Hello,

We rent camera and training drones to colleges and survey crews, and fit them out ourselves. We need a foldable quadcopter frame, supplied bare, without motors or electronics: 3,000 a year. Rental units get folded several times a day, carried in vans and landed badly, so plan on 5,000 folds per arm and repairs with ordinary hand tools.

Motors sit 420 mm apart across the diagonal and carry 10 inch propellers. The arms must fold and lock without tools, with no more than 25 N of finger pull. Folded, with propellers off, the frame must go into our case, 320 x 320 x 300 mm inside, standing on its own landing gear.

Take-off mass is up to 1.8 kg, including 0.6 kg of battery and camera carried underneath. That load presses with 14 N in a full-thrust climb. Each motor lifts with 10 N, and in a hard landing pushes down with 5 N. The landing gear must stand a 3 g landing, 27 N on each side, even when it comes down on one end. The bare frame should weigh 490 g.

It must take our flight controller (M3 holes on a 30.5 mm square) and our motors (M3 holes on 16 and 19 mm circles). The three 16 AWG leads of each motor should run inside the arm and survive folding. We fly in wet grass, from -10 to 40 °C.

We are aiming at 110 euros a frame ex works. The maker is a machining and moulding shop with three-axis mills and small presses; assembly is by hand, with simple jigs only.

Regards,
Fleet purchasing

The designer's answer:

**What the loads say**

A diagonal of 420 mm puts neighbouring motors 420/√2 = 297 mm apart, so 254 mm propellers pass with 43 mm between them. The arms must be long; the case decides how they fold.

I put each hinge 88.5 mm from the centre. The motor then sits 123.5 mm out along the arm, and 10 N of thrust makes 10 × 123.5 = 1.24 N m at the hinge. A hard landing reverses it at half that. Thrust acts for the whole flight, so it should close the hinge against solid metal and leave the lock alone.

**Which way to fold**

Swinging the arms level along the body looks flattest. But two hinges on one side are only 125 mm apart and each arm reaches about 150 mm past its hinge, so the arms would need two levels. Folding downward avoids this: each arm swings 90 degrees and hangs beside the landing gear, its tip about 50 mm above the floor. Thrust then presses the arm's tail onto a floor in the hinge, and only droop has to be locked.

The body is two plates 30 mm apart with four hinge forks as spacers. About the fork's screws, thrust makes roughly 10 × 150 = 1.5 N m. A single 1.5 mm sheet taking that over the fork's 24 mm width would see 1500/(24 × 1.5²/6) = 167 MPa, too much for a cheap laminate. Two plates take it as 1500/30 = 50 N each, in their own plane.

**Sheet and tube under the price aim**

Aluminium tube is cheap, but the arms, legs and skids hold about 58 cm³ of tube wall: 158 g in aluminium, about 79 g in phenolic laminate. Carbon would be stiffer at little more mass, but the price aim rules it out. Phenolic also insulates, which helps under circuit boards. This kind of frame goes by the name of carbon, and I keep the word as a label for these parts; what is ordered and calculated here is phenolic laminate.

Arms and legs are 16 mm tube with a 1 mm wall. At the arm socket's mouth thrust bends the tube with 10 × 91.5 = 915 N mm; over a section modulus of 166 mm³ that is 5.5 MPa. Tubes are sawn and never drilled, only clamped. Plates are drilled and routed, which makes windows and strap slots cheap and asks only for rounded inside corners.

**A lock that takes up its own wear**

A thumbscrew would hold, but it must be tightened every time, and renters forget. I use a 5 mm stainless bar across slots in the fork, with a red knob at each end. It stands over a ledge on the arm's tail, 13.3 mm from the pivot. The landing load puts 5 × 123.5/13.3 = 46 N on it. Thrust instead puts about 1235/12.4 = 100 N on the fork's floor.

The ledge slopes 5 degrees under the bar, and the springs can drive the bar 1.2 mm further along it. That takes up 0.1 mm of scatter and wear, on a slope too shallow to push the bar back. On opening, a 45 degree bevel on the tail pushes the bar aside until it snaps over.

Two springs of 0.45 mm wire give about 0.68 N/mm each. Compressed 5.5 mm with the lock shut, they press with 7.5 N together; drawn 5.8 mm further, with 15.4 N. Dowels in the bar guide them and end the pull. A shoulder screw keeps the bar from turning, and its head stops the bar while the arm is folded.

The pivot is a 5 mm stainless pin, a hand fit in both cheeks: a pressed pin would have to be pressed out again to change an arm socket. A 2.5 mm key in its head holds it still while its screw is driven. The head seats in one cheek and the screw in the other, and they draw both onto the tail, 14.94 mm wide in a 15 mm gap. That friction keeps the folded arm on its stop. The tail is two prongs 8 mm apart, so the motor leads pass between them, over the pin and under the bar, plug by plug through a 12 mm port.

Forks are milled from 6061 block. The arm sockets are turned, then milled and slit. All four hinges are identical, so one set of fixtures serves 12,000 of each a year. That number also pays for a heading die for the pin, with a punch for its socket. Posts, knobs and spring anchors are turned. Aluminium is anodised, and the pins, bars and springs are stainless, for the wet grass.

**Getting down on one end of a skid**

Four separate legs would need four sockets and four feet. Two legs splayed 23.5 degrees, each with a skid, put the skids 236 mm apart and halve the joints. With 27 N at the outer end of one foam sleeve, 124.5 mm from the leg, the 10 mm skid tube sees 27 × 102.5/58 = 48 MPa at the tee's end. At its socket's mouth the leg sees about 21 MPa.

The leg's splay also brings 27 × 76.7 = 2.1 N m into the lower plate, and the load at the sleeve's end up to 27 × 124.5 = 3.4 N m fore and aft. If the plate's middle section, 75 mm net, took the first of these alone, it would see about 74 MPa. The forks and upper plate relieve it by an amount I can't state yet. Phenolic laminate breaks at roughly 100 MPa in bending, before the notches of slots and windows are counted, so that share must be worked out before release, and the plate thickened if it falls short. This is also the place to drop-test.

Leg sockets, tees and motor clamps are glass-filled nylon, moulded with draft, because these shapes would be dear to machine in thousands. Each leg socket is slit and pinched by one screw; each tee is two shells with three screws. The motor sits on two plates and two pairs of clamps around the tube. Diagonal slots take M3 circles from 16 to 26 mm. Screws, nuts, dowels, shoulder screws, inserts and tray spacers are bought.

**Room for the customer's equipment**

The controller bolts to the lower plate on its 30.5 mm square. A small deck above takes further electronics. The tray hangs 56 mm below the lower plate on four posts, with strap slots for the battery. With 14 N at its middle and 16 mm of net section there, it sees about 32 MPa.

**Order of work**

The leg sockets and tray posts go onto the lower plate first, since their screw heads end up between the plates. Then come the four finished hinges, the upper plate with its deck posts already on, the deck and the tray. Landing gear and arms go in last. A broken arm tube comes out of its hinge with one screw, a leg with one screw and nut. A broken leg socket costs more: the upper plate must come off, or an angled key reach in between the plates.

**Check against the brief**

- 420 mm diagonal, 10 inch propellers: met, 43 mm between tips.
- Case: met; folded it is about 258 × 280 × 263 mm.
- Mass 490 g: missed. About 330 g for body and gear, 4 × 47 g of arms and 4 × 10 g of locks make some 560 g, 14 % over. The machined hinges are the price of hard use. Will you accept 560 g, which leaves 70 g less for motors and electronics within the 1.8 kg?
- 10 N lift, 5 N down: not shown yet. The tube's 5.5 MPa is little, but the motor plates, the clamps and fatigue from vibration have still to be worked out. The pin has 0.03 mm of play in the cheeks and as much in the tail; together they show as up to 0.06 × (123.5 + 12.4)/12.4 = 0.7 mm at the motor.
- 0.6 kg carried, 14 N: 32 MPa in the tray, but a 3 g landing makes it 0.6 × 3 × 9.81 = 17.7 N and 40 MPa. Against roughly 100 MPa that looks good, yet it stays open until the windows' notches are reckoned in.
- 3 g landing at 1.8 kg: open until the lower plate's share is known; then to be tested, there and at the grips on both ends of the leg against twist.
- Finger pull of 25 N: the springs ask 15.4 N at most. Unseating a bar after the arm was slammed open may take about 20 N, to be tested; lifting the arm frees it.
- No tools to fold: met. No latch holds the folded arm, so a worn or loose pivot screw lets it swing; if the folding test shows that, a latch must be added.
- 5,000 folds: to be tested, greased.
- Controller and motor holes: met; to fit a motor, the plate under it comes off first, as the tube hides the screws. Leads inside the arm: the way is there; their life in folding is to be tested.
- Wet grass, -10 to 40 °C: to be tested, above all the laminate's cut edges and the blackened steel screws.
- Hand-tool repair: met for tubes, plates, motor mounts, landing gear and arm sockets. To change a socket, a 2.5 mm key holds the pivot pin while its screw is undone, and the pin is pushed out by hand. Only that screw keeps the pin in and the arm on, so it needs fresh threadlocker at every repair; its hold over the 5,000 folds, and the play and wear that the hand fit adds, have to be tested. I won't release the model that follows until the mass is settled.
- 110 euros, 3,000 a year: not costed, nor are the machine hours for the hinges counted; I need both before release. Phenolic laminate, identical hinges, sawn tubes and small moulds serve it.

One more weak spot: the webs between centre hole and windows are only 2.3 mm wide in the upper plate and 1.9 mm in the lower, so nothing heavy should hang there.

design.py (build123d, millimetres) builds the pieces and their assembly, and ends with product, the parts list, where each made piece names the folder of its shop programs. Its other words: bodies: what moves as one, the first standing still; joins: how the copies of a body hold; joints: a tree, each at 0 in the pose drawn; after: joints that move first; holds_by: the pair that keeps a setting, or hand, or load; stops: copies that meet at the end of a range; springs: their two ends; order: each copy with the way it comes from, and how far; show: about six seconds of the product at work; carries: the load of its use; yearly: how many are made in a year; spec: the ratings, loads, sizes and flows of such a product; tools: tool points with their payload. Part 1 of 2:

FILE: design.py
"""Foldable carbon quadcopter frame, 420 mm: the bare frame, as it is sold."""
from math import cos, radians, sin, tan

from build123d import *


# ---- Frame
WHEELBASE = 420
ARM_ANGLES = (-135, -45, 45, 135)  # front left, front right, rear right, rear left
SHEET = 1.5
TUBE_D, TUBE_WALL = 16, 1
LOWER_Z = 187.5  # underside of the lower plate
DRAFT = 1  # on the mouldings
PITCH = {2: 0.4, 2.5: 0.45, 3: 0.5}
CLEAR = {2.5: 2.7, 3: 3.2}  # screw holes, fine series
ROOMY = {2: 2.4, 2.5: 2.9}  # medium series, where holes must meet those of a moulding
NUT = {2: (4, 1.6), 3: (5.5, 2.4)}  # ISO 4032 and 10511: across flats, the hexagon's height

# ---- Centre plates
PLATE_W, PLATE_CHAMFER, PLATE_CORNER_R = 122, 16, 3
SLOT_W, SLOT_FIRST, SLOT_PITCH, SLOT_LENGTHS = 3, 28.5, 9, (29, 33, 40, 47)
WIRE_HOLE_D, WIRE_HOLE_R = 12.5, 60
WINDOW_CORNER_R = 1.5
UPPER_HUB_D, UPPER_WEB, UPPER_WINDOW, UPPER_WINDOW_R, UPPER_INNER_R = 9.5, 7, 17.5, 13, 5
LOWER_HUB_D, LOWER_WEB, LOWER_WINDOW, LOWER_WINDOW_R = 6, 6, 11.5, 7
STACK_PITCH = 30.5  # standard flight controller stack, M3
LEG_HOLE_D = 21

# ---- Deck, tray and posts
DECK_W, DECK_CORNER_R, POST_PITCH = 61, 3, 55
DECK_HUB_D, DECK_SLOT_AT, DECK_STRAP, DECK_TIE = 4.5, 22.5, (36, 4), (34, 2)
DECK_RAY, DECK_RAY_AT, DECK_CHORD, DECK_CHORD_AT = (7.5, 2), 8.25, (15, 1.8), 16.5
DECK_HOLE_PITCH = (40, 54)
TRAY_OVAL, TRAY_SLOT_AT, TRAY_STRAP = (10, 17), 25, (42, 3)
TRAY_TIE, TRAY_TIE_AT, TRAY_RAY, TRAY_RAY_AT = (18, 2), 13, (15, 2), 17.5
TRAY_WINDOW_TIP, TRAY_WINDOW_BASE = 9, 20.5
POST_D, POST_CHAMFER = 5, 0.3
POST_THREAD = 7
DECK_POST_L, TRAY_POST_L = 39, 50
SPACER_L, SPACER_AF = 6, 5.5

# ---- Fork: x along the arm from its inner end, z from the lower plate
FORK_R = 46  # from the frame's centre
FORK_W, FORK_H, FORK_GAP = 24, 30, 15
FORK_SCREW_X, FORK_SCREW_PITCH = (3, 25), 19.5
FORK_FOOT, FORK_CROWN, FORK_TAB, FORK_NOTCH = 29.5, 28.5, 7.5, 6
FORK_ARCH, FORK_ARCH_H = (8.5, 22), 1
FORK_SADDLE, FORK_SADDLE_H = (7, 21), 25.7
FORK_DIP_END, FORK_DIP_H, FORK_DIP_R = 38.5, 25.5, 4.4
NOSE_R, NOSE_H, NOSE_TOP_R = 6, 26.7, 3.5
FORK_INSIDE_R, FORK_EDGE_R = 2.2, 0.5
FORK_WINDOW = ((11.5, 5.3), (20.5, 5.3), (22.5, 9), (30, 9), (30, 14), (11.5, 14))
FORK_WINDOW_R = 1.7
FORK_HOLE_D, FORK_HOLES = 3, ((42.5, 20.5), (35, 12.5))
BRIDGE_X, LIP_X, BRIDGE_H, BRIDGE_CORNER_R = 25, 36, 9.5, 2.1  # its top takes the thrust, its lip stops the folded arm
PIVOT_X, PIVOT_H, PIVOT_D = 42.5, 12.5, 5
LOCK_H, LOCK_SLOT, LOCK_SLOT_W = 19.5, (15.5, 38), 5.06
TILT = 5
FOLD = 90

# ---- Pivot pin and lock
PIN_HEAD_D, PIN_SEAT_D = 6.5, 6.7
PIN_PLAY, PIN_HEAD_H, PIN_HEAD_R, PIN_THREAD = 0.03, 1, 0.25, 7.5
PIN_KEY, PIN_KEY_DEPTH = 2.5, 2  # the socket in the head, where a key holds the pin against the driver
PIN_L, PIN_SINK_D = 22.3, 4  # the tip stays short of the screw's head, which seats in the right cheek
PIVOT_HEAD_D, PIVOT_HEAD_H = 6, 1.75  # JIS B 1111 countersunk head, M3
BAR_X, BAR_D = 28.5, 5
BAR_L, BAR_THREAD = 30, 6.2
KNOB_D, KNOB_L, KNOB_WAIST_D, KNOB_RIMS, KNOB_FLANK = 10, 9, 8.6, (1.8, 2.4), 1.2
KNOB_SEAT, KNOB_SEAT_D, KNOB_RECESS, KNOB_RECESS_D = 2.8, 5.1, 3.4, 6.2
ANCHOR_X, ANCHOR_D, ANCHOR_L = 11.5, 8, 14.9
SPRING_PITCH, SPRING_D, SPRING_WIRE, SPRING_COILS, SPRING_FREE = 9, 4.2, 0.45, 10, 18.5  # 7.5 to 15 N at the knobs
SPRING_SEAT_D, BAR_SEAT, ANCHOR_SEAT = 4.5, 1.7, 2.3  # spot faces, from each axis
GUIDE_D, GUIDE_L, GUIDE_PRESS, GUIDE_DEPTH = 2.5, 10, 0.02, 2.8  # dowels, pressed home in the bar, guide the springs and end the pull
GUIDE_END, GUIDE_PILOT_D, GUIDE_PILOT_DEPTH = 0.25, 2.3, 3.2  # each dowel's chamfer seats where the reamer ends in the drilled hole
GUIDE_STEP = GUIDE_DEPTH - GUIDE_END + (GUIDE_D - GUIDE_PILOT_D) / 2
STOP_D, STOP_L, STOP_THREAD = 3, 20, (2, 3.8)  # a shoulder screw slides in the anchor and keeps the bar from turning
STOP_HEAD_D, STOP_HEAD_H, STOP_KEY, STOP_SEAT_D = 5, 2, 2, 5.4  # its head stops the bar while the arm is folded
TAKE_UP = 1.2  # the springs can drive the bar so much further up the sloping ledge, which takes up play and wear
STOP_SEAT = STOP_L + BAR_SEAT + ANCHOR_X - BAR_X - TAKE_UP  # behind the anchor's axis
SPRING_L = BAR_X - BAR_SEAT - ANCHOR_X - ANCHOR_SEAT
LOCK_TRAVEL = round(SPRING_L - GUIDE_L + GUIDE_DEPTH, 2)
EDGE = 0.3  # lead-in and edge chamfers on turned pieces

# ---- Arm socket: x along the tube from the pivot
AXIS_H = 2.5  # the tube's axis above the pivot
SOCKET_SHOULDER, SOCKET_COLLAR, SOCKET_END = 7, 11, 32
COLLAR_D, SOCKET_D = 20, 19
SOCKET_BORE, SOCKET_DEPTH, SOCKET_LEAD = 16.1, 23, 0.5  # seat for 16 mm ground tube, 15.9 to 16.05
GROOVE_W, GROOVE_D = 0.6, 18.4
SIGHT_X, SIGHT_D = 17.5, 2.5
EAR_DROP, EAR_R, EAR_W, EAR_FILLET = 13, 3.2, 8, 1.6
SLIT_W, SLIT_SAW_D, SLIT_END = 1.5, 28, (21, -18)  # the slit stays open with 0.3 N m on the ear screw; the saw's centre where it stops
TAIL_W = 14.94  # the pivot screw draws the cheeks onto it, and their friction holds the folded arm
TAIL_L, TAIL_TOP, TAIL_NECK, TAIL_ARCH = 17, 8, 2, 4.2  # the bar stands 2.9 in on the ledge's flat
TAIL_LEAD = 0.5  # lead-in between the cheeks
TAIL_STEP = 3  # room in front of the bar
TAIL_SOLE, TAIL_BEVEL = 13.5, 45  # the sole's end, and the slope beyond it that pushes the bar back
HEEL_OVER, HEEL_END = 1, 7.9  # the flat that lies on the lip when folded
TAIL_TOE_R, TAIL_TIP_R, TAIL_INSIDE_R = 3, 0.75, 2.2
PORT_D, PORT_DEPTH, YOKE_W = 12, 5, 8  # three 16 AWG motor leads pass between the prongs, over the round pin and under the bar
YOKE_SAW_D = 63  # the cutter stops on the tube's axis, and its run-out leaves the heel a land between the prongs
ARM_TUBE_L = 139.5

# ---- Motor mount
CLAMP_W, CLAMP_T, CLAMP_H, CLAMP_GAP = 29, 7, 27, 0.6
CLAMP_POCKET, CLAMP_POCKET_DEPTH = (15.5, 3.4), 3.7  # coring
MOUNT_PITCH = (43, 22)
MOTOR_PLATE_END_W, MOTOR_PLATE_MID_W, MOTOR_PLATE_PEAK_R, MOTOR_PLATE_CORNER_R = 28, 33.5, 40, 2.8
MOTOR_PLATE_END, MOTOR_PLATE_BOW, MOTOR_PLATE_HOLLOW = 25, 26.7, 23.3
MOTOR_HUB_D, MOTOR_PATTERN = 10, (16, 26)  # M3 motor patterns 16, 19 and 25 across
MOTOR_WINDOW, MOTOR_WINDOW_AT, MOTOR_TIE, MOTOR_TIE_AT = (4, 10), 18.3, (15, 2.5), -23
MOTOR_WINDOW_R = 1.1

# ---- Landing gear
LEG_X, LEG_ANGLE, LEG_TUBE_L = 41.5, 23.5, 175
LEG_SCREW_PITCH = (28, 30)
FLANGE, FLANGE_T, FLANGE_CHAMFER = (37, 38), 4.5, 3
BOSS_AF, BOSS_L = 21, 26
BOSS_BORE = 16.1  # without draft, as it grips the leg
BOSS_THROAT, BOSS_LEDGE, BOSS_FLARE = 14, 1, 17  # the ledge that the leg stops on
RIB_W, RIB_REACH, GUSSET, GUSSET_T = 7.5, 12, (1, 7), 1.8
RIB_HOLE_AT, RIB_HOLE_D = 23, 3
BOSS_SLIT_W, BOSS_SLIT_END = 1.8, 2  # on the inboard side, from the mouth up to the flange
PINCH_AT, PINCH_R, PINCH_W = (-12, -21), 4.5, 14  # the lugs that the leg screw draws together across the slit
PINCH_SEAT, PINCH_RECESS_D = 5, 6
NUT_PLAY = 0.15  # across the flats of a moulded nut trap
INSERT_KNURL_D, INSERT_HOLE_D, INSERT_L = 3.9, 3.5, 4  # the knurl's crests, and the hole that they are melted into
INSERT_D = 3.56  # the insert is drawn to the knurl's root
INSERT_HEAD_D, INSERT_HEAD_H = 5, 0.5  # the head lies under the flange, so the screw clamps the flange to the plate
TEE_STEM_D, TEE_STEM_H, TEE_BAR_D, TEE_BAR_L, TEE_GAP = 20, 27.5, 13.5, 44, 0.6
TEE_BAND_D, TEE_BAND_H, TEE_BEAD_AT, TEE_BEAD_R, TEE_BEAD_RISE = 21, 4, 19.3, 1.2, 0.5
TEE_BLEND_R, TEE_EDGE_R = 1.5, 0.8
TEE_EAR_AT, TEE_EAR_H, TEE_EAR_R, TEE_EAR_T, TEE_EAR_SEAT = 13, 24, 3.7, 4.5, 3.5
TEE_FLAT_H, TEE_SCREW_H, TEE_SCREW_SEAT, TEE_RECESS_D = 13.5, 8.5, 6.5, 4.4
TEE_FLOOR, TEE_CORE_D, TEE_BOSS_D = 12.5, 12, 6
SKID_D, SKID_L = 10, 276
SKID_WALL = 1
SLEEVE_D, SLEEVE_L, SLEEVE_AT, SLEEVE_EDGE_R = 22, 102, 22.5, 1.5
SLEEVE_GROOVES, SLEEVE_PITCH, SLEEVE_GROOVE_W, SLEEVE_GROOVE_D = 5, 17, 3.6, 17
SLEEVE_BORE, CAP_BORE = 9.2, 9.6  # stretched over the skid
CAP_D, CAP_L, CAP_END, CAP_EDGE_R, CAP_DOME = 12, 15, 2, 2, 0.7

# ---- Places that follow from the sizes
FORK_Z = LOWER_Z + SHEET
UPPER_Z = FORK_Z + FORK_H
DECK_Z = UPPER_Z + SHEET + DECK_POST_L
TRAY_Z = LOWER_Z - TRAY_POST_L - SPACER_L - SHEET
CHIN_H = PIVOT_H - NOSE_R
TUBE_X = SOCKET_END - SOCKET_DEPTH
YOKE_END = SOCKET_SHOULDER - TAIL_NECK
EAR_X = SOCKET_END - EAR_R
MOUNT_TOP = CLAMP_H / 2 + SHEET
MOTOR_X = (WHEELBASE / 2 - FORK_R - PIVOT_X + (AXIS_H + MOUNT_TOP) * sin(radians(TILT))) / cos(radians(TILT))
LEG_L = (LOWER_Z - SLEEVE_D / 2) / cos(radians(LEG_ANGLE))  # from the lower plate to the skid's axis
LEG_SEAT = LEG_L - TEE_FLOOR - LEG_TUBE_L
TEE_SCREWS = ((-TEE_EAR_AT, TEE_EAR_H), (TEE_EAR_AT, TEE_EAR_H), (0, TEE_SCREW_H))
TEE_SEATS = (TEE_EAR_SEAT, TEE_EAR_SEAT, TEE_SCREW_SEAT)
INSERT_SEAT = FLANGE_T - LEG_SCREW_PITCH[1] / 2 * tan(radians(DRAFT))  # the flange's thickness at its holes
UP = (Align.CENTER, Align.CENTER, Align.MIN)
DOWN = (Align.CENTER, Align.CENTER, Align.MAX)


def corner(sketch, x, y):
    """The sketch's vertex nearest to a point."""
    return sketch.vertices().sort_by_distance((x, y, 0))[0]


def tilted(x, z, fold=0):
    """A point of the fork, as the arm socket has it."""
    return tuple(Vector(x - PIVOT_X, z - PIVOT_H).rotate(Axis.Z, fold - TILT))[:2]


# ======== Carbon plates

def centre_plate_sketch(slot_sides, hub_d, web, window, window_r, inner_r):
    """What both centre plates have: outline, strap slots, windows, fork and post holes."""
    with BuildSketch() as quadrant:
        with Locations((web / 2, web / 2)):
            Rectangle(window, window, align=Align.MIN)
        corners = quadrant.vertices().sort_by_distance((0, 0, 0))
        fillet(corners[-1], window_r)
        fillet(corner(quadrant, 0, 0), inner_r)
        fillet([corner(quadrant, v.X, v.Y) for v in corners[1:-1]], WINDOW_CORNER_R)
    with BuildSketch() as plate:
        Rectangle(PLATE_W, PLATE_W)
        chamfer(plate.vertices(), PLATE_CHAMFER)
        fillet(plate.vertices(), PLATE_CORNER_R)
        Circle(hub_d / 2, mode=Mode.SUBTRACT)
        with PolarLocations(0, 4):
            add(quadrant.sketch, mode=Mode.SUBTRACT)
        for row, length in enumerate(SLOT_LENGTHS):
            with PolarLocations(SLOT_FIRST + row * SLOT_PITCH, slot_sides, start_angle=90):
                SlotOverall(length, SLOT_W, rotation=90, mode=Mode.SUBTRACT)
        with PolarLocations(WIRE_HOLE_R, 4, start_angle=45):
            Circle(WIRE_HOLE_D / 2, mode=Mode.SUBTRACT)
        for x in FORK_SCREW_X:
            with PolarLocations(FORK_R + x, 4, start_angle=45), GridLocations(0, FORK_SCREW_PITCH, 1, 2):
                Circle(CLEAR[2.5] / 2, mode=Mode.SUBTRACT)
        with GridLocations(POST_PITCH, POST_PITCH, 2, 2):
            Circle(CLEAR[3] / 2, mode=Mode.SUBTRACT)
    return plate.sketch


def make_upper_plate():
    sketch = centre_plate_sketch(4, UPPER_HUB_D, UPPER_WEB, UPPER_WINDOW, UPPER_WINDOW_R, UPPER_INNER_R)
    with BuildPart() as plate:
        extrude(sketch, SHEET)
    return plate.part


def make_lower_plate():
    sketch = centre_plate_sketch(2, LOWER_HUB_D, LOWER_WEB, LOWER_WINDOW, LOWER_WINDOW_R, WINDOW_CORNER_R)
    with BuildPart() as plate:
        extrude(sketch, SHEET)
        with GridLocations(STACK_PITCH, STACK_PITCH, 2, 2):
            Hole(CLEAR[3] / 2)
        with PolarLocations(LEG_X, 2):
            Hole(LEG_HOLE_D / 2)
            with GridLocations(*LEG_SCREW_PITCH, 2, 2):
                Hole(ROOMY[2.5] / 2)
    return plate.part


def make_deck():
    with BuildPart() as deck:
        with BuildSketch():
            RectangleRounded(DECK_W, DECK_W, DECK_CORNER_R)
            with PolarLocations(DECK_SLOT_AT, 2, start_angle=90):
                SlotOverall(*DECK_STRAP, rotation=90, mode=Mode.SUBTRACT)
            with PolarLocations(DECK_SLOT_AT, 2):
                SlotOverall(*DECK_TIE, rotation=90, mode=Mode.SUBTRACT)
            with PolarLocations(DECK_RAY_AT, 4):
                SlotOverall(*DECK_RAY, mode=Mode.SUBTRACT)
            with PolarLocations(DECK_CHORD_AT, 4, start_angle=45):
                SlotOverall(*DECK_CHORD, rotation=90, mode=Mode.SUBTRACT)
        extrude(amount=SHEET)
        Hole(DECK_HUB_D / 2)
        for pitch in ((POST_PITCH, POST_PITCH), DECK_HOLE_PITCH):
            with GridLocations(*pitch, 2, 2):
                Hole(CLEAR[3] / 2)
    return deck.part


def make_tray():
    half = TRAY_WINDOW_BASE - TRAY_WINDOW_TIP
    with BuildSketch() as window:
        Polygon((TRAY_WINDOW_TIP, 0), (TRAY_WINDOW_BASE, -half), (TRAY_WINDOW_BASE, half), align=None)
        fillet(window.vertices(), WINDOW_CORNER_R)
    with BuildPart() as tray:
        with BuildSketch():
            RectangleRounded(DECK_W, DECK_W, DECK_CORNER_R)
            Ellipse(TRAY_OVAL[0] / 2, TRAY_OVAL[1] / 2, mode=Mode.SUBTRACT)
            with PolarLocations(0, 4):
                add(window.sketch, mode=Mode.SUBTRACT)
            with PolarLocations(TRAY_RAY_AT, 4, start_angle=45):
                SlotOverall(*TRAY_RAY, mode=Mode.SUBTRACT)
            with PolarLocations(TRAY_SLOT_AT, 2, start_angle=90):
                SlotOverall(*TRAY_STRAP, rotation=90, mode=Mode.SUBTRACT)
            with GridLocations(2 * TRAY_SLOT_AT, 2 * TRAY_TIE_AT, 2, 2):
                SlotOverall(*TRAY_TIE, rotation=90, mode=Mode.SUBTRACT)
        extrude(amount=SHEET)
        with GridLocations(POST_PITCH, POST_PITCH, 2, 2):
            Hole(CLEAR[3] / 2)
        with PolarLocations(TRAY_SLOT_AT, 2):
            Hole(CLEAR[3] / 2)
    return tray.part


def make_motor_plate():
    end, side, peak = MOTOR_PLATE_END, MOTOR_PLATE_END_W / 2, MOTOR_PLATE_MID_W / 2
    inner, outer = (across / 2 for across in MOTOR_PATTERN)
    with BuildPart() as plate:
        with BuildSketch() as outline:
            with BuildLine():
                Polyline((-end, -side), (0, -peak), (end, -side), (end, -side / 2))
                ThreePointArc((end, -side / 2), (MOTOR_PLATE_HOLLOW, 0), (end, side / 2))
                Polyline((end, side / 2), (end, side), (0, peak), (-end, side))
                ThreePointArc((-end, side), (-MOTOR_PLATE_BOW, 0), (-end, -side))
            make_face()
            fillet([corner(outline, 0, s * peak) for s in (1, -1)], MOTOR_PLATE_PEAK_R)
            fillet([corner(outline, x, y) for x in (end, -end) for y in (side, -side)], MOTOR_PLATE_CORNER_R)
            fillet([corner(outline, end, s * side / 2) for s in (1, -1)], 2 * MOTOR_PLATE_CORNER_R)
            with PolarLocations((inner + outer) / 2, 4, start_angle=45):
                SlotCenterToCenter(outer - inner, CLEAR[3], mode=Mode.SUBTRACT)
            with Locations((MOTOR_WINDOW_AT, 0)):
                RectangleRounded(*MOTOR_WINDOW, MOTOR_WINDOW_R, mode=Mode.SUBTRACT)
            with Locations((MOTOR_TIE_AT, 0)):
                SlotOverall(*MOTOR_TIE, rotation=90, mode=Mode.SUBTRACT)
        extrude(amount=SHEET)
        Hole(MOTOR_HUB_D / 2)
        with GridLocations(*MOUNT_PITCH, 2, 2):
            Hole(CLEAR[3] / 2)
    return plate.part


# ======== Posts and tubes

def blind_thread(plane, d, depth):
    """A tapped hole into the face at plane: the thread at its major diameter, then the tap drill's run-out and point."""
    core = d - PITCH[d]
    floor = depth + 3 * PITCH[d]
    with BuildSketch(Plane(plane.origin, plane.x_dir, -plane.y_dir)) as section:
        Polygon((0, 0), (0, -floor - 0.3 * core), (core / 2, -floor), (core / 2, -depth), (d / 2, -depth), (d / 2, 0), align=None)
    return section.sketch, Axis(plane.origin, plane.z_dir)


def post(length):
    holes = [blind_thread(end, 3, POST_THREAD) for end in (Plane.XY.offset(length), Plane.YX)]
    with BuildPart() as rod:
        Cylinder(POST_D / 2, length, align=UP)
        chamfer(rod.edges().filter_by(GeomType.CIRCLE), POST_CHAMFER)
        for section, axis in holes:
            revolve(section, axis, mode=Mode.SUBTRACT)
    return rod.part


def make_deck_post():
    return post(DECK_POST_L)  # knurled from end to end


def make_tray_post():
    return post(TRAY_POST_L)


def tube(d, wall, length):
    with BuildPart() as pipe:
        with BuildSketch():
            Circle(d / 2)
            Circle(d / 2 - wall, mode=Mode.SUBTRACT)
        extrude(amount=length)
    return pipe.part


def make_arm_tube():
    return tube(TUBE_D, TUBE_WALL, ARM_TUBE_L)


def make_skid_tube():
    return tube(SKID_D, SKID_WALL, SKID_L)


def make_leg_tube():
    return tube(TUBE_D, TUBE_WALL, LEG_TUBE_L)


# ======== Folding hinge

def fork_outline():
    """The cheeks, seen from the side."""
    front = PIVOT_X + NOSE_R
    (a0, a1), (s0, s1), rise = FORK_ARCH, FORK_SADDLE, NOSE_H - FORK_DIP_H
    ramp, flank = 3 * FORK_ARCH_H, (FORK_H - FORK_SADDLE_H) / 2
    corners = [  # x, z and radius
        (0, 0, FORK_EDGE_R), (a0, 0, 0), (a0 + ramp, FORK_ARCH_H, NOSE_R), (a1 - ramp, FORK_ARCH_H, NOSE_R), (a1, 0, 0),
        (FORK_FOOT, 0, FORK_EDGE_R), (FORK_FOOT, CHIN_H, FORK_INSIDE_R), (front, CHIN_H, NOSE_R), (front, NOSE_H, NOSE_TOP_R),
        (FORK_DIP_END + rise, NOSE_H, FORK_EDGE_R), (FORK_DIP_END, FORK_DIP_H, FORK_INSIDE_R), (FORK_CROWN, FORK_DIP_H, FORK_DIP_R),
        (FORK_CROWN, FORK_H, 0), (s1, FORK_H, FORK_EDGE_R), (s1 - flank, FORK_SADDLE_H, FORK_INSIDE_R),
        (s0 + flank, FORK_SADDLE_H, FORK_INSIDE_R), (s0, FORK_H, FORK_EDGE_R), (0, FORK_H, FORK_EDGE_R),
        (0, FORK_H - FORK_TAB, FORK_EDGE_R), (FORK_NOTCH, FORK_H - FORK_TAB, FORK_INSIDE_R),
        (FORK_NOTCH, FORK_TAB, FORK_INSIDE_R), (0, FORK_TAB, FORK_EDGE_R)]
    with BuildSketch() as outline:
        Polygon(*[(x, z) for x, z, _ in corners], align=None)
        for x, z, radius in corners:
            if radius:
                fillet(corner(outline, x, z), radius)
    return outline.sketch


def fork_openings():
    """The lock slot and the window under it."""
    with BuildSketch() as openings:
        Polygon(*FORK_WINDOW, align=None)
        fillet(openings.vertices(), FORK_WINDOW_R)
        with Locations((sum(LOCK_SLOT) / 2, LOCK_H)):
            SlotOverall(LOCK_SLOT[1] - LOCK_SLOT[0], LOCK_SLOT_W)
    return openings.sketch


def fork_wells():
    """The room between the cheeks behind the bridge and in front of it, seen from above."""
    with BuildSketch() as wells:
        for x in (BRIDGE_X - FORK_H / 2, LIP_X + FORK_H / 2):
            with Locations((x, 0)):
                RectangleRounded(FORK_H, FORK_GAP, BRIDGE_CORNER_R)
    return wells.sketch


def make_fork():
    outline, openings, wells = fork_outline(), fork_openings(), fork_wells()
    right, left = Plane.XZ.offset(FORK_W / 2), Plane.XZ.offset(-FORK_W / 2)
    with BuildPart() as fork:
        extrude(Plane.XZ * outline, FORK_W / 2, both=True)
        for level, align in ((BRIDGE_H, UP), (CHIN_H, DOWN)):  # channels over and under the bridge
            with Locations((0, 0, level)):
                Box(3 * PIVOT_X, FORK_GAP, FORK_H, align=align, mode=Mode.SUBTRACT)
        extrude(wells, BRIDGE_H, mode=Mode.SUBTRACT)
        for face, way in ((right, -1), (left, 1)):
            extrude(face * openings, way * (FORK_W - FORK_GAP) / 2, mode=Mode.SUBTRACT)
        with Locations(right):
            with Locations(*FORK_HOLES):
                Hole(FORK_HOLE_D / 2)
            with Locations((ANCHOR_X, LOCK_H)):
                Hole(CLEAR[3] / 2)
            with Locations((PIVOT_X, PIVOT_H)):
                CounterSinkHole(PIVOT_D / 2, PIN_SEAT_D / 2, counter_sink_angle=90)
        with Locations(left * Pos(PIVOT_X, PIVOT_H)):
            Cylinder(PIN_SEAT_D / 2, PIN_HEAD_H, align=UP, mode=Mode.SUBTRACT)
            with Locations((0, 0, PIN_HEAD_H)):  # clears the radius under the pin's head
                Cone(PIVOT_D / 2 + EDGE, PIVOT_D / 2 - EDGE, 2 * EDGE, align=UP, mode=Mode.SUBTRACT)
        # M2.5 for the plates, tapped through into the notch, the window and the slot
        for x in FORK_SCREW_X:
            with Locations((x, 0, 0)), GridLocations(0, FORK_SCREW_PITCH, 1, 2):
                Cylinder(2.5 / 2, BRIDGE_H + 1, align=UP, mode=Mode.SUBTRACT)
                with Locations((0, 0, FORK_H)):
                    Cylinder(2.5 / 2, BRIDGE_H + 1, align=DOWN, mode=Mode.SUBTRACT)
    return fork.part


def tail_outline():
    """The tail from the side: its sole lies on the bridge, its ledge stands under the lock bar, the bevel of its toe
    pushes the bar back, and its heel lies flat on the lip when folded."""
    bar_x, bar_z = tilted(BAR_X, LOCK_H)
    ledge, step = bar_z - BAR_D / 2, bar_x + BAR_D / 2 + TAIL_STEP
    toe, arch = tilted(PIVOT_X - TAIL_SOLE, BRIDGE_H), tilted(PIVOT_X - TAIL_ARCH, BRIDGE_H)
    bevel_end = toe[1] + (TAIL_L + toe[0]) * tan(radians(TAIL_BEVEL))
    heel = tilted(LIP_X, BRIDGE_H + HEEL_OVER, FOLD)
    run_out = heel[1] - (HEEL_END - heel[0]) / tan(radians(FOLD - TILT))
    top = AXIS_H + COLLAR_D / 2
    corners = [  # x, z and radius
        (*toe, TAIL_TOE_R), (*arch, TAIL_INSIDE_R), (*heel, 0), (HEEL_END, run_out, TAIL_INSIDE_R), (HEEL_END, -top, 0), (TUBE_X, -top, 0),
        (TUBE_X, top, 0), (YOKE_END, top, 0), (YOKE_END, TAIL_TOP, TAIL_INSIDE_R), (step, TAIL_TOP, 0), (step, ledge, TAIL_INSIDE_R),
        (-TAIL_L, ledge, TAIL_TIP_R), (-TAIL_L, bevel_end, TAIL_TOE_R)]
    with BuildSketch() as outline:
        Polygon(*[(x, z) for x, z, _ in corners], align=None)
        for x, z, radius in corners:
            if radius:
                fillet(corner(outline, x, z), radius)
    return outline.sketch


def ear_section():
    """The mouth of the socket with its clamp ear, seen along the tube."""
    with BuildSketch() as section:
        Circle(SOCKET_D / 2)
        Rectangle(EAR_W, EAR_DROP + EAR_R, align=(Align.CENTER, Align.MAX))
        fillet([corner(section, s * EAR_W / 2, -SOCKET_D / 2) for s in (1, -1)], EAR_FILLET)
    return section.sketch


def make_arm_socket():
    tail, mouth = tail_outline(), ear_section()
    axis, ear = Axis((0, 0, AXIS_H), (1, 0, 0)), (EAR_X, AXIS_H - EAR_DROP)
    with BuildPart() as lug:
        extrude(Plane.YZ.offset(EAR_X) * Pos(0, AXIS_H) * mouth, EAR_R, both=True)
        with BuildSketch(Plane.XZ), Locations((EAR_X, AXIS_H)):
            SlotCenterToCenter(2 * EAR_DROP, 2 * EAR_R, rotation=90)
        extrude(amount=SOCKET_D, both=True, mode=Mode.INTERSECT)
    with BuildPart() as socket:
        extrude(Plane.XZ * tail, TAIL_W, both=True)
        with BuildSketch() as plan:
            with Locations((-TAIL_L, 0)):
                Rectangle(TAIL_L + SOCKET_END, TAIL_W, align=(Align.MIN, Align.CENTER))
            chamfer(plan.vertices().group_by(Axis.X)[0], TAIL_LEAD)
        extrude(amount=COLLAR_D, both=True, mode=Mode.INTERSECT)
        with Locations(Plane.YZ * Pos(0, AXIS_H)):
            Cylinder(COLLAR_D / 2, 4 * TAIL_L, mode=Mode.INTERSECT)
        with BuildSketch(Plane.XY.offset(AXIS_H)):
            Polygon((SOCKET_SHOULDER, 0), (SOCKET_END, 0), (SOCKET_END, SOCKET_D / 2), (SOCKET_COLLAR + GROOVE_W, SOCKET_D / 2),
                    (SOCKET_COLLAR + GROOVE_W, GROOVE_D / 2), (SOCKET_COLLAR, GROOVE_D / 2), (SOCKET_COLLAR, COLLAR_D / 2),
                    (SOCKET_SHOULDER, COLLAR_D / 2), align=None)
        revolve(axis=axis)
        add(lug.part)
        with Locations(Plane.YZ.offset(SOCKET_END) * Pos(0, AXIS_H)):
            CounterSinkHole(SOCKET_BORE / 2, SOCKET_BORE / 2 + SOCKET_LEAD, SOCKET_DEPTH, 90)
        with Locations(Plane.YZ.offset(TUBE_X) * Pos(0, AXIS_H)):  # the port opens out to the tube's bore
            CounterSinkHole(PORT_D / 2, TUBE_D / 2 - TUBE_WALL, PORT_DEPTH, 90)
        with BuildSketch(Plane.XZ), Locations((YOKE_END - YOKE_SAW_D / 2, AXIS_H + YOKE_SAW_D / 2)):
            SlotCenterToCenter(YOKE_SAW_D, YOKE_SAW_D, rotation=90)
        extrude(amount=YOKE_W / 2, both=True, mode=Mode.SUBTRACT)
        with Locations(Plane.XZ.offset(TAIL_W / 2), Plane.ZX.offset(TAIL_W / 2)):
            CounterSinkHole(PIVOT_D / 2, PIVOT_D / 2 + EDGE, counter_sink_angle=90)
        with Locations(Plane.XZ):
            with Locations((SIGHT_X, AXIS_H)):
                Hole(SIGHT_D / 2)
            with Locations(ear):  # M2.5 in the left lug, clear in the right
                Cylinder(2.5 / 2, EAR_W, mode=Mode.SUBTRACT)
                Cylinder(CLEAR[2.5] / 2, EAR_W / 2, align=UP, mode=Mode.SUBTRACT)
        with BuildSketch(Plane.XZ), Locations((SLIT_END[0] + SLIT_SAW_D / 2, SLIT_END[1])):
            SlotCenterToCenter(SLIT_SAW_D, SLIT_SAW_D)
        extrude(amount=SLIT_W / 2, both=True, mode=Mode.SUBTRACT)
    return socket.part


def pivot_pin_section(stock=0):
    """Half of the pin's outside; as it is headed, the shank has stock for grinding."""
    head, shank = PIN_HEAD_D / 2, (PIVOT_D - PIN_PLAY) / 2 + stock
    with BuildSketch() as section:
        Polygon((0, 0), (head, 0), (head, PIN_HEAD_H), (shank, PIN_HEAD_H), (shank, PIN_L), (0, PIN_L), align=None)
        fillet([corner(section, head, 0), corner(section, shank, PIN_HEAD_H)], PIN_HEAD_R)
        chamfer(corner(section, shank, PIN_L), EDGE + stock)
    return section.sketch


def make_pivot_pin():
    blank = pivot_pin_section()
    section, axis = blind_thread(Plane.XY.offset(PIN_L), 3, PIN_THREAD)
    with BuildPart() as pin:
        revolve(Plane.XZ * blank, Axis.Z)
        with Locations((0, 0, PIN_L)):
            Cone(0, PIN_SINK_D / 2, PIN_SINK_D / 2, align=DOWN, mode=Mode.SUBTRACT)
        with BuildSketch():
            RegularPolygon(PIN_KEY / 2, 6, major_radius=False)
        extrude(amount=PIN_KEY_DEPTH, mode=Mode.SUBTRACT)
        revolve(section, axis, mode=Mode.SUBTRACT)
    return pin.part


def make_lock_bar():
    holes = [blind_thread(end.offset(BAR_L / 2), 3, BAR_THREAD) for end in (Plane.XY, Plane.YX)]
    with BuildPart() as bar:
        Cylinder(BAR_D / 2, BAR_L)
        chamfer(bar.edges().filter_by(GeomType.CIRCLE), EDGE)
        for section, axis in holes:
            revolve(section, axis, mode=Mode.SUBTRACT)
        with Locations(Plane.ZY.offset(BAR_SEAT)):
            Cylinder(CLEAR[STOP_D] / 2, BAR_D, align=UP, mode=Mode.SUBTRACT)
            Hole(STOP_THREAD[0] / 2)  # M2 for the stop screw
            with GridLocations(SPRING_PITCH, 0, 2, 1):
                Cylinder(SPRING_SEAT_D / 2, BAR_D, align=UP, mode=Mode.SUBTRACT)
                CounterSinkHole((GUIDE_D - GUIDE_PRESS) / 2, (GUIDE_D + EDGE) / 2, GUIDE_STEP, 90)
                Hole(GUIDE_PILOT_D / 2, GUIDE_PILOT_DEPTH)
    return bar.part


def make_spring_anchor():
    with BuildPart() as anchor:
        Cylinder(ANCHOR_D / 2, ANCHOR_L)
        chamfer(anchor.edges().filter_by(GeomType.CIRCLE), EDGE)
        Hole(3 / 2)  # M3 through
        with Locations(Plane.YZ.offset(ANCHOR_SEAT)), GridLocations(0, SPRING_PITCH, 1, 2):
            Cylinder(SPRING_SEAT_D / 2, ANCHOR_D, align=UP, mode=Mode.SUBTRACT)
        with Locations(Plane.ZY.offset(ANCHOR_D / 2)):
            CounterBoreHole(CLEAR[STOP_D] / 2, STOP_SEAT_D / 2, ANCHOR_D / 2 - STOP_SEAT)
    return anchor.part


def make_lock_spring():
    return tube(SPRING_D, SPRING_WIRE, SPRING_L)


def knob_profile():
    """Radius and height of the knob's outside, from the cheek outward."""
    rim, waist, (low, high) = KNOB_D / 2, KNOB_WAIST_D / 2, KNOB_RIMS
    return [(rim - EDGE, 0), (rim, EDGE), (rim, low), (waist, low + KNOB_FLANK), (waist, KNOB_L - high - KNOB_FLANK),
            (rim, KNOB_L - high), (rim, KNOB_L - EDGE), (rim - EDGE, KNOB_L)]


def make_knob():
    with BuildPart() as knob:
        with BuildSketch(Plane.XZ):
            Polygon((0, 0), *knob_profile(), (0, KNOB_L), align=None)
        revolve(axis=Axis.Z)
        with Locations((0, 0, KNOB_L)):
            CounterBoreHole(CLEAR[3] / 2, KNOB_RECESS_D / 2, KNOB_RECESS)
        with Locations(Plane.YX):
            CounterSinkHole(KNOB_SEAT_D / 2, KNOB_SEAT_D / 2 + EDGE, KNOB_SEAT, 90)  # seat on the bar
    return knob.part


# ======== Mouldings

def make_clamp_half():
    """The tube's axis is x; the plate lies on top."""
    low, high = CLAMP_GAP / 2, CLAMP_H / 2
    with BuildPart() as clamp:
        with BuildSketch(Plane.XY.offset(low)):
            Rectangle(CLAMP_T, CLAMP_W)
        extrude(amount=high - low, taper=DRAFT / 2)
        Cylinder(TUBE_D / 2, 2 * CLAMP_T, rotation=(0, 90, 0), mode=Mode.SUBTRACT)  # seat for 16 mm tube
        with BuildSketch(Plane.XY.offset(high)):
            SlotOverall(*CLAMP_POCKET, rotation=90)
        extrude(amount=-CLAMP_POCKET_DEPTH, taper=2 * DRAFT, mode=Mode.SUBTRACT)
        with BuildSketch(), GridLocations(0, MOUNT_PITCH[1], 1, 2):
            Circle(CLEAR[3] / 2)
        extrude(amount=CLAMP_H, taper=-0.6 * DRAFT, mode=Mode.SUBTRACT)
    return clamp.part


LEG_PLANE = Plane.XY.rotated((0, -LEG_ANGLE, 0))  # z up the leg, whose foot lies toward +x


def nut_trap(d):
    """The hexagon that holds a nut in a moulding."""
    with BuildSketch() as trap:
        RegularPolygon((NUT[d][0] + NUT_PLAY) / 2, 6, major_radius=False, rotation=90)
    return trap.sketch


def leg_socket_slit():
    """The room of the slit, about the leg's axis; it widens toward the mouth."""
    with BuildPart() as slit:
        with BuildSketch(Plane.XY.offset(-BOSS_SLIT_END)):
            Rectangle(BOSS_AF, BOSS_SLIT_W, align=(Align.MAX, Align.CENTER))
        extrude(amount=-BOSS_L, taper=-0.6 * DRAFT)
    return slit.part


def leg_socket_moulding():
    """The flange's top is z = 0; the mould parts at y = 0."""
    lean, (long, wide) = tan(radians(DRAFT)), (size / 2 for size in FLANGE)
    flat, facet, rib = BOSS_AF / 2, BOSS_AF / 2 * tan(radians(22.5)), RIB_W / 2
    side = [(flat, 0), (flat - facet * lean, facet), (facet, flat), (rib, flat), (rib - 2 * lean, RIB_REACH)]
    root = (flat + FLANGE_T * sin(radians(LEG_ANGLE))) / cos(radians(LEG_ANGLE))
    across, trap, slit = Plane(LEG_PLANE * Rot(90, 0, 0)), nut_trap(3), leg_socket_slit()
    pinch = Plane(across * Pos(PINCH_AT))
    with BuildPart() as socket:
        with BuildSketch(Plane.YZ):
            Polygon((0, 0), (0, -FLANGE_T), (wide, wide * lean - FLANGE_T), (wide, 0), align=None)
        extrude(amount=long, both=True)
        with BuildSketch() as plan:
            Polygon((long, 0), (long - wide * lean, wide), (wide * lean - long, wide), (-long, 0), align=None)
            chamfer(plan.vertices().group_by(Axis.Y)[-1], FLANGE_CHAMFER)
        extrude(amount=-FLANGE_T, mode=Mode.INTERSECT)
        with BuildSketch(LEG_PLANE.offset(-BOSS_L)):  # octagon with a rib on each side
            Polygon(*side, *[(-x, y) for x, y in reversed(side)], align=None)
        extrude(amount=BOSS_L + flat)
        split(bisect_by=Plane.XY, keep=Keep.BOTTOM)
        with BuildSketch(Plane.XZ):
            slant = GUSSET[1] * tan(radians(LEG_ANGLE))
            Polygon((root - 1, 1 - FLANGE_T), (root + slant - 1, -FLANGE_T - GUSSET[1]), (root + slant, -FLANGE_T - GUSSET[1]),
                    (root + slant + GUSSET[0], 1 - FLANGE_T), align=None)
        extrude(amount=-GUSSET_T / 2)
        with BuildSketch(pinch), Locations((PINCH_R / 2, 0)):
            SlotCenterToCenter(PINCH_R, 2 * PINCH_R)
        extrude(amount=-PINCH_W / 2, taper=DRAFT)
        mirror(about=Plane.XZ)
        with Locations(LEG_PLANE):
            Cylinder(BOSS_THROAT / 2, BOSS_L, mode=Mode.SUBTRACT)
        with BuildSketch(LEG_PLANE.offset(BOSS_LEDGE - LEG_SEAT)):
            Circle(BOSS_THROAT / 2)
        extrude(amount=flat, taper=-BOSS_FLARE, mode=Mode.SUBTRACT)
        with Locations(LEG_PLANE * Pos(0, 0, -BOSS_L) * Rot(180, 0, 0)):  # seat for 16 mm tube
            CounterSinkHole(BOSS_BORE / 2, BOSS_BORE / 2 + 2 * EDGE, BOSS_L - LEG_SEAT, 90)
        add(LEG_PLANE * slit, mode=Mode.SUBTRACT)
        with Locations(pinch.offset(PINCH_W / 2)):
            CounterBoreHole(CLEAR[3] / 2, PINCH_RECESS_D / 2, PINCH_W / 2 - PINCH_SEAT, PINCH_W)
        extrude(pinch.offset(-PINCH_SEAT) * trap, PINCH_SEAT - PINCH_W / 2, mode=Mode.SUBTRACT)
        with Locations(across * Pos(0, -RIB_HOLE_AT)):
            Cylinder(RIB_HOLE_D / 2, RIB_REACH, align=UP, mode=Mode.SUBTRACT)
    return socket.part


def make_leg_socket():
    moulding = leg_socket_moulding()
    with BuildPart() as socket:
        add(moulding)
        with GridLocations(*LEG_SCREW_PITCH, 2, 2):
            Hole(INSERT_HOLE_D / 2, FLANGE_T)
    return socket.part


def tee_shell():
    """The skid's axis is x and the leg's is y; two shells close on z = 0."""
    bar, stem, lean = TEE_BAR_D / 2, TEE_STEM_D / 2, tan(radians(DRAFT))
    slope = (stem - bar) / TEE_FLAT_H
    with BuildPart() as shell:
        with Locations(Plane.ZX.offset(-stem)):
            Cylinder(stem, TEE_STEM_H + stem, align=UP)
        fillet(shell.edges().sort_by(Axis.Y)[-1], TEE_EDGE_R)
        Cylinder(bar, TEE_BAR_L, rotation=(0, 90, 0))
        fillet(shell.edges().filter_by(GeomType.BSPLINE), TEE_BLEND_R)
        with BuildSketch(Plane.YZ):  # the stem's flats run out on the bar
            with BuildLine():
                TangentArc((0, bar), (-bar, 0), tangent=(-1, 0))
                Polyline((-bar, 0), (TEE_STEM_H, 0), (TEE_STEM_H, bar + slope * TEE_STEM_H), (0, bar))
            make_face()
        extrude(amount=TEE_BAR_L, both=True, mode=Mode.INTERSECT)
        with BuildSketch(), Locations((0, bar + TEE_BEAD_RISE - TEE_BEAD_R)), GridLocations(2 * TEE_BEAD_AT, 0, 2, 1):
            Circle(TEE_BEAD_R)
        revolve(axis=Axis.X, revolution_arc=180)
        with BuildSketch(), Locations((TEE_BAND_D / 2, TEE_EAR_H)):
            RectangleRounded(TEE_BAND_H / 2, TEE_BAND_H, TEE_EDGE_R, align=(Align.MAX, Align.CENTER))
        revolve(axis=Axis.Y)
        with BuildSketch(), Locations((0, TEE_EAR_H)):
            SlotCenterToCenter(2 * TEE_EAR_AT, 2 * TEE_EAR_R)
        extrude(amount=TEE_EAR_T, taper=DRAFT)
        with Locations(Plane.ZX.offset(TEE_FLOOR)):  # seat for 16 mm tube
            Cylinder(TUBE_D / 2, TEE_STEM_H, align=UP, mode=Mode.SUBTRACT)
            Cylinder(TEE_CORE_D / 2, TEE_FLOOR - SKID_D / 3, align=DOWN, mode=Mode.SUBTRACT)
        with BuildSketch(), Locations(TEE_SCREWS[-1]):
            Circle(TEE_BOSS_D / 2 - bar * lean)
        extrude(amount=bar, taper=-DRAFT)
        Cylinder(SKID_D / 2, 2 * TEE_BAR_L, rotation=(0, 90, 0), mode=Mode.SUBTRACT)  # seat for 10 mm tube
        split(bisect_by=Plane.XY.offset(TEE_GAP / 2))
    return shell.part


def make_outer_tee():
    blank = tee_shell()
    with BuildPart() as shell:
        add(blank)
        for place, seat in zip(TEE_SCREWS, TEE_SEATS):
            with BuildSketch(Plane.XY.offset(seat)), Locations(place):
                Circle(TEE_RECESS_D / 2)
            extrude(amount=TEE_STEM_D, taper=-DRAFT, mode=Mode.SUBTRACT)
        with Locations(*TEE_SCREWS):
            Hole(ROOMY[2] / 2)
    return shell.part


def make_inner_tee():
    blank, trap = tee_shell(), nut_trap(2)
    with BuildPart() as shell:
        add(blank)
        for place, seat in zip(TEE_SCREWS, TEE_SEATS):
            extrude(Pos(*place, seat) * trap, TEE_STEM_D, mode=Mode.SUBTRACT)
        with Locations(*TEE_SCREWS):
            Hole(ROOMY[2] / 2)
    return shell.part


def make_foam_sleeve():
    with BuildPart() as sleeve:
        with BuildSketch(Plane.XZ) as section:
            with Locations((SLEEVE_BORE / 2, 0)):
                Rectangle((SLEEVE_D - SLEEVE_BORE) / 2, SLEEVE_L, align=Align.MIN)
            fillet(section.vertices().group_by(Axis.X)[-1], SLEEVE_EDGE_R)
            with Locations((SLEEVE_GROOVE_D / 2, SLEEVE_L / 2)), GridLocations(0, SLEEVE_PITCH, 1, SLEEVE_GROOVES):
                SlotOverall(SLEEVE_D, SLEEVE_GROOVE_W, align=(Align.MIN, Align.CENTER), mode=Mode.SUBTRACT)
        revolve(axis=Axis.Z)
    return sleeve.part


def make_end_cap():
    """The tube's end is z = 0."""
    rim, mouth = CAP_D / 2, CAP_END - CAP_L
    with BuildPart() as cap:
        with BuildSketch(Plane.XZ) as section:
            with BuildLine():
                Polyline((0, CAP_END), (0, 0), (CAP_BORE / 2, 0), (CAP_BORE / 2, mouth), (rim, mouth), (rim, CAP_END - CAP_DOME))
                TangentArc((0, CAP_END), (rim, CAP_END - CAP_DOME), tangent=(1, 0))
            make_face()
            fillet(corner(section, rim, CAP_END), CAP_EDGE_R)
        revolve(axis=Axis.Z)
    return cap.part


# ======== Standard parts

CAP_HEAD = {2: (3.8, 1.5), 2.5: (4.5, 2), 3: (5.5, 2.5)}  # ISO 4762: diameter, key
LOCK_NUT_H = 4  # ISO 10511, M3
BUTTON_D, BUTTON_H, BUTTON_KEY = 5.7, 1.65, 2  # ISO 7380, M3


def make_cap_screw(d, length):
    head, key = CAP_HEAD[d]
    with BuildPart() as screw:
        Cylinder(head / 2, d, align=UP)
        chamfer(screw.edges().sort_by(Axis.Z)[-1], d / 12)
        Cylinder(d / 2, length, align=DOWN)
        chamfer(screw.edges().sort_by(Axis.Z)[0], d / 10)
        with BuildSketch(Plane.XY.offset(d)):
            RegularPolygon(key / 2, 6, major_radius=False)
        extrude(amount=-0.55 * d, mode=Mode.SUBTRACT)
    return screw.part


def make_button_screw(length, d=3):
    with BuildPart() as screw:
        with BuildSketch(Plane.XZ):
            with BuildLine():
                Polyline((0.45 * d, BUTTON_H), (0, BUTTON_H), (0, -length), (0.4 * d, -length), (d / 2, d / 10 - length), (d / 2, 0), (BUTTON_D / 2, 0), (BUTTON_D / 2, d / 12))
                RadiusArc((0.45 * d, BUTTON_H), (BUTTON_D / 2, d / 12), d)
            make_face()
        revolve(axis=Axis.Z)
        with BuildSketch(Plane.XY.offset(BUTTON_H)):
            RegularPolygon(BUTTON_KEY / 2, 6, major_radius=False)
        extrude(amount=-0.35 * d, mode=Mode.SUBTRACT)
    return screw.part

def make_pivot_screw(length=8, d=3):
    rim, cone = PIVOT_HEAD_D / 2, PIVOT_HEAD_H
    with BuildPart() as screw:
        with BuildSketch(Plane.XZ):
            Polygon((0, 0), (0, -length), (d / 2, -length), (d / 2, -cone), (rim, rim - d / 2 - cone), (rim, 0), align=None)
        revolve(axis=Axis.Z)
        for plane in (Plane.XZ, Plane.YZ):  # cross recess
            with BuildSketch(plane):
                Polygon((-0.55 * d, 0), (-d / 6, -cone), (d / 6, -cone), (0.55 * d, 0), align=None)
            extrude(amount=d / 8, both=True, mode=Mode.SUBTRACT)
    return screw.part


def make_stop_screw():
    """The shoulder's end is z = 0."""
    d, thread = STOP_THREAD
    with BuildPart() as screw:
        Cylinder(STOP_D / 2, STOP_L, align=UP)
        Cylinder(d / 2, thread, align=DOWN)
        chamfer(screw.edges().sort_by(Axis.Z)[0], d / 10)
        with Locations((0, 0, STOP_L)):
            Cylinder(STOP_HEAD_D / 2, STOP_HEAD_H, align=UP)
        chamfer(screw.edges().sort_by(Axis.Z)[-1], d / 10)
        with BuildSketch(Plane.XY.offset(STOP_L + STOP_HEAD_H)):
            RegularPolygon(STOP_KEY / 2, 6, major_radius=False)
        extrude(amount=-0.7 * STOP_HEAD_H, mode=Mode.SUBTRACT)
    return screw.part


def make_nut(d):
    flats, height = NUT[d]
    with BuildPart() as nut:
        with BuildSketch():
            RegularPolygon(flats / 2, 6, major_radius=False, rotation=90)
        extrude(amount=height)
        Hole(d / 2)
    return nut.part


def make_lock_nut(d=3):
    hexagon = make_nut(d)
    with BuildPart() as nut:
        add(hexagon)
        Cylinder(NUT[d][0] / 2 - 0.1, LOCK_NUT_H, align=UP)
        fillet(nut.edges().sort_by(Axis.Z)[-1], d / 4)
        Hole(d / 2)
    return nut.part


def make_insert(d=2.5):
    """The face of the head that bears on the flange is z = 0."""
    with BuildPart() as insert:
        Cylinder(INSERT_HEAD_D / 2, INSERT_HEAD_H, align=DOWN)
        Cylinder(INSERT_D / 2, INSERT_L - INSERT_HEAD_H, align=UP)
        chamfer(insert.edges().sort_by(Axis.Z)[-1], EDGE)
        Hole(d / 2)
    return insert.part


def make_guide_pin():
    with BuildPart() as pin:
        Cylinder(GUIDE_D / 2, GUIDE_L, align=UP)
        chamfer(pin.edges().filter_by(GeomType.CIRCLE), GUIDE_END)
    return pin.part


def make_tray_spacer():
    with BuildPart() as spacer:
        with BuildSketch():
            RegularPolygon(SPACER_AF / 2, 6, major_radius=False)
        extrude(amount=SPACER_L)
        Hole(CLEAR[3] / 2)  # the tray screw passes through into the post
    return spacer.part


# ======== Places

FLIP = Rot(180, 0, 0)
SIDES = (Rot(90, 0, 0), Rot(-90, 0, 0))  # z to the right of an arm, and to its left
ALONG = Rot(0, 90, 0)
FORKS = [Rot(0, 0, angle) * Pos(FORK_R, 0, FORK_Z) for angle in ARM_ANGLES]
PIVOTS = [fork * Pos(PIVOT_X, 0, PIVOT_H) for fork in FORKS]
BARS = [fork * Pos(BAR_X, 0, LOCK_H) for fork in FORKS]
ANCHORS = [fork * Pos(ANCHOR_X, 0, LOCK_H) for fork in FORKS]
ARMS = [pivot * Rot(0, -TILT, 0) for pivot in PIVOTS]
# the bowed end of the motor plates points inward on the front arms and outward on the rear ones
MOUNTS = [arm * Pos(MOTOR_X, 0, AXIS_H) * Rot(0, 0, 180 * (angle > 0)) for arm, angle in zip(ARMS, ARM_ANGLES)]
MOUNT_SCREWS = GridLocations(*MOUNT_PITCH, 2, 2).locations
SPRING_PLACES = GridLocations(0, SPRING_PITCH, 1, 2).locations
POSTS = GridLocations(POST_PITCH, POST_PITCH, 2, 2).locations
# two screws across each fork's top; four under it
TOP_SCREWS = [fork * Pos(x, hand * side * FORK_SCREW_PITCH / 2, FORK_H + SHEET) for fork, hand in zip(FORKS, (1, 1, -1, 1)) for x, side in zip(FORK_SCREW_X, (-1, 1))]
BOTTOM_SCREWS = [fork * Pos(x, side * FORK_SCREW_PITCH / 2, -SHEET) * FLIP for fork in FORKS for x in FORK_SCREW_X for side in (-1, 1)]
LEG_SOCKETS = [Rot(0, 0, angle) * Pos(LEG_X, 0, LOWER_Z) for angle in (0, 180)]
LEGS = [socket * LEG_PLANE.location for socket in LEG_SOCKETS]
FLANGE_HOLES = [socket * hole for socket in LEG_SOCKETS for hole in GridLocations(*LEG_SCREW_PITCH, 2, 2).locations]
PINCHES = [leg * SIDES[0] * Pos(PINCH_AT) for leg in LEGS]
SKIDS = [leg * Pos(0, 0, -LEG_L) for leg in LEGS]
TEES = [skid * Plane.YZ.location for skid in SKIDS]  # z outboard
BACK = Rot(0, 180, 0)
TEE_BOLTS = [Pos(*place, seat) for place, seat in zip(TEE_SCREWS, TEE_SEATS)]
KNOB_AT = BAR_L / 2 - KNOB_SEAT
PIVOT_SCREW_AT = FORK_W / 2 + PIVOT_HEAD_H - (PIN_SEAT_D - 3) / 2

if __name__ == "__main__":
    fork, socket, pin, bar, anchor = make_fork(), make_arm_socket(), make_pivot_pin(), make_lock_bar(), make_spring_anchor()
    knob, spring, guide, pivot_screw, stop_screw = make_knob(), make_lock_spring(), make_guide_pin(), make_pivot_screw(), make_stop_screw()
    arm_tube, clamp, motor_plate = make_arm_tube(), make_clamp_half(), make_motor_plate()
    deck_post, tray_post, spacer = make_deck_post(), make_tray_post(), make_tray_spacer()
    leg_socket, leg_tube, outer_tee, inner_tee = make_leg_socket(), make_leg_tube(), make_outer_tee(), make_inner_tee()
    skid_tube, sleeve, cap = make_skid_tube(), make_foam_sleeve(), make_end_cap()
    post_screw, anchor_screw, tray_screw = make_button_screw(6), make_button_screw(10), make_button_screw(12)
    fork_screw, flange_screw, leg_screw = make_cap_screw(2.5, 8), make_cap_screw(2.5, 6), make_cap_screw(3, 16)
    knob_screw, ear_screw, mount_screw = make_cap_screw(3, 8), make_cap_screw(2.5, 8), make_cap_screw(3, 35)
    collar_screw, tee_screw = make_cap_screw(2, 10), make_cap_screw(2, 16)
    lock_nut, tee_nut, flange_insert = make_lock_nut(), make_nut(2), make_insert()
    assembly = Compound(children=[
        Pos(0, 0, LOWER_Z) * make_lower_plate(),  # Lower plate-1
        Pos(0, 0, UPPER_Z) * make_upper_plate(),  # Upper plate-1
        Pos(0, 0, DECK_Z) * make_deck(),  # Deck-1
        Pos(0, 0, TRAY_Z) * make_tray(),  # Tray-1
        *[at * Pos(0, 0, UPPER_Z + SHEET) * deck_post for at in POSTS],  # Deck post
        *[at * Pos(0, 0, LOWER_Z - TRAY_POST_L) * tray_post for at in POSTS],  # Tray post
        *[at * Pos(0, 0, TRAY_Z + SHEET) * spacer for at in POSTS],  # Tray spacer
        *[at * end * post_screw for end in (Pos(0, 0, DECK_Z + SHEET), Pos(0, 0, UPPER_Z) * FLIP, Pos(0, 0, FORK_Z)) for at in POSTS],  # Post screw
        *[at * Pos(0, 0, TRAY_Z) * FLIP * tray_screw for at in POSTS],  # Tray screw
        *[at * fork for at in FORKS],  # Fork
        *[at * fork_screw for at in TOP_SCREWS + BOTTOM_SCREWS],  # Fork screw
        *[at * SIDES[0] * Pos(0, 0, -FORK_W / 2) * pin for at in PIVOTS],  # Pivot pin
        *[at * SIDES[0] * Pos(0, 0, PIVOT_SCREW_AT) * pivot_screw for at in PIVOTS],  # Pivot screw
        *[at * SIDES[0] * anchor for at in ANCHORS],  # Spring anchor
        *[at * side * Pos(0, 0, FORK_W / 2) * anchor_screw for at in ANCHORS for side in SIDES],  # Anchor screw
        *[at * row * ALONG * Pos(0, 0, ANCHOR_SEAT) * spring for at in ANCHORS for row in SPRING_PLACES],  # Lock spring
        *[at * SIDES[0] * bar for at in BARS],  # Lock bar
        *[at * row * ALONG * Pos(0, 0, ANCHOR_SEAT + LOCK_TRAVEL) * guide for at in ANCHORS for row in SPRING_PLACES],  # Guide pin
        *[at * ALONG * FLIP * Pos(0, 0, BAR_SEAT) * stop_screw for at in BARS],  # Stop screw
        *[at * side * Pos(0, 0, KNOB_AT) * knob for at in BARS for side in SIDES],  # Knob
        *[at * side * Pos(0, 0, KNOB_AT + KNOB_L - KNOB_RECESS) * knob_screw for at in BARS for side in SIDES],  # Knob screw
        *[at * socket for at in ARMS],  # Arm socket
        *[at * Pos(EAR_X, -EAR_W / 2, AXIS_H - EAR_DROP) * SIDES[0] * ear_screw for at in ARMS],  # Ear screw
        *[at * Pos(TUBE_X, 0, AXIS_H) * ALONG * arm_tube for at in ARMS],  # Arm tube
        *[at * face * Pos(end * MOUNT_PITCH[0] / 2, 0, 0) * clamp for at in MOUNTS for face in (Pos(), FLIP) for end in (-1, 1)],  # Clamp half
        *[at * face * Pos(0, 0, CLAMP_H / 2) * motor_plate for at in MOUNTS for face in (Pos(), FLIP)],  # Motor plate
        *[at * hole * Pos(0, 0, MOUNT_TOP) * mount_screw for at in MOUNTS for hole in MOUNT_SCREWS],  # Mount screw
        *[at * hole * FLIP * Pos(0, 0, MOUNT_TOP) * lock_nut for at in MOUNTS for hole in MOUNT_SCREWS],  # Mount nut
        *[at * leg_socket for at in LEG_SOCKETS],  # Leg socket
        *[at * Pos(0, 0, -INSERT_SEAT) * flange_insert for at in FLANGE_HOLES],  # Flange insert
        *[at * Pos(0, 0, SHEET) * flange_screw for at in FLANGE_HOLES],  # Flange screw
        *[at * Pos(0, 0, TEE_FLOOR) * leg_tube for at in SKIDS],  # Leg tube
        *[at * Pos(0, 0, PINCH_SEAT) * leg_screw for at in PINCHES],  # Leg screw
        *[at * BACK * Pos(0, 0, PINCH_SEAT) * lock_nut for at in PINCHES],  # Leg nut
        *[at * outer_tee for at in TEES],  # Outer tee
        *[at * BACK * inner_tee for at in TEES],  # Inner tee
        *[at * ear * collar_screw for at in TEES for ear in TEE_BOLTS[:2]],  # Collar screw
        *[at * TEE_BOLTS[2] * tee_screw for at in TEES],  # Tee screw
        *[at * BACK * bolt * tee_nut for at in TEES for bolt in TEE_BOLTS],  # Tee nut
        *[at * SIDES[0] * Pos(0, 0, -SKID_L / 2) * skid_tube for at in SKIDS],  # Skid tube
        *[at * side * Pos(0, 0, SLEEVE_AT) * sleeve for at in SKIDS for side in SIDES],  # Foam sleeve
        *[at * side * Pos(0, 0, SKID_L / 2) * cap for at in SKIDS for side in SIDES],  # End cap
    ])


# ======== Product

def copies(name, count=1, unit=0):
    """The copies of a piece that belong to one unit, which has count of them."""
    return [f"{name}-{unit * count + k + 1}" for k in range(count)]


def point(place, x=0, y=0, z=0):
    return [round(v, 3) for v in (place * Pos(x, y, z)).position]


def way(place, x=0, y=0, z=0):
    return [round(v, 6) for v in (place * Pos(x, y, z)).position - place.position]


def put(names, direction=None, travel=0):
    return {"put": names, "from": direction, "travel": travel} if direction else {"put": names}


def hinge_steps(k):
    out, back, left, right = (way(FORKS[k], *v) for v in ((1, 0), (-1, 0), (0, 1), (0, -1)))
    pairs = [put([name], side, 15) for piece in ("Anchor screw", "Knob", "Knob screw") for name, side in zip(copies(piece, 2, k), (right, left))]
    return [{"group": f"bar {k + 1}", "steps": [put(copies("Lock bar", 1, k)), put(copies("Guide pin", 2, k), back, 10)]},
            {"group": f"hinge {k + 1}", "steps": [
                put(copies("Fork", 1, k)), put([f"@bar {k + 1}"], left, 35), put(copies("Lock spring", 2, k), back, 30),
                put(copies("Spring anchor", 1, k), back, 20), put(copies("Stop screw", 1, k), back, 35), *pairs, put(copies("Arm socket", 1, k), out, 30),
                put(copies("Pivot pin", 1, k), left, 30), put(copies("Pivot screw", 1, k), right, 12)]}]


def arm_steps(k):
    up, down = way(ARMS[k], z=1), way(ARMS[k], z=-1)
    halves, plates = copies("Clamp half", 4, k), copies("Motor plate", 2, k)
    return [{"group": f"arm {k + 1}", "steps": [
                put(copies("Arm tube", 1, k)), put(halves[2:], down, 15), put(halves[:2], up, 15), put(plates[1:], down, 10), put(plates[:1], up, 10),
                put(copies("Mount screw", 4, k), up, 40), put(copies("Mount nut", 4, k), down, 10)]},
            put([f"@arm {k + 1}"], way(ARMS[k], 1), 25), put(copies("Ear screw", 1, k), way(ARMS[k], y=-1), 15)]


def leg_socket_steps(k):
    return [{"group": f"leg socket {k + 1}", "steps": [put(copies("Leg socket", 1, k)), put(copies("Flange insert", 4, k), BELOW, 30)]},
            put([f"@leg socket {k + 1}"], BELOW, 10), put(copies("Flange screw", 4, k), ABOVE, 10)]
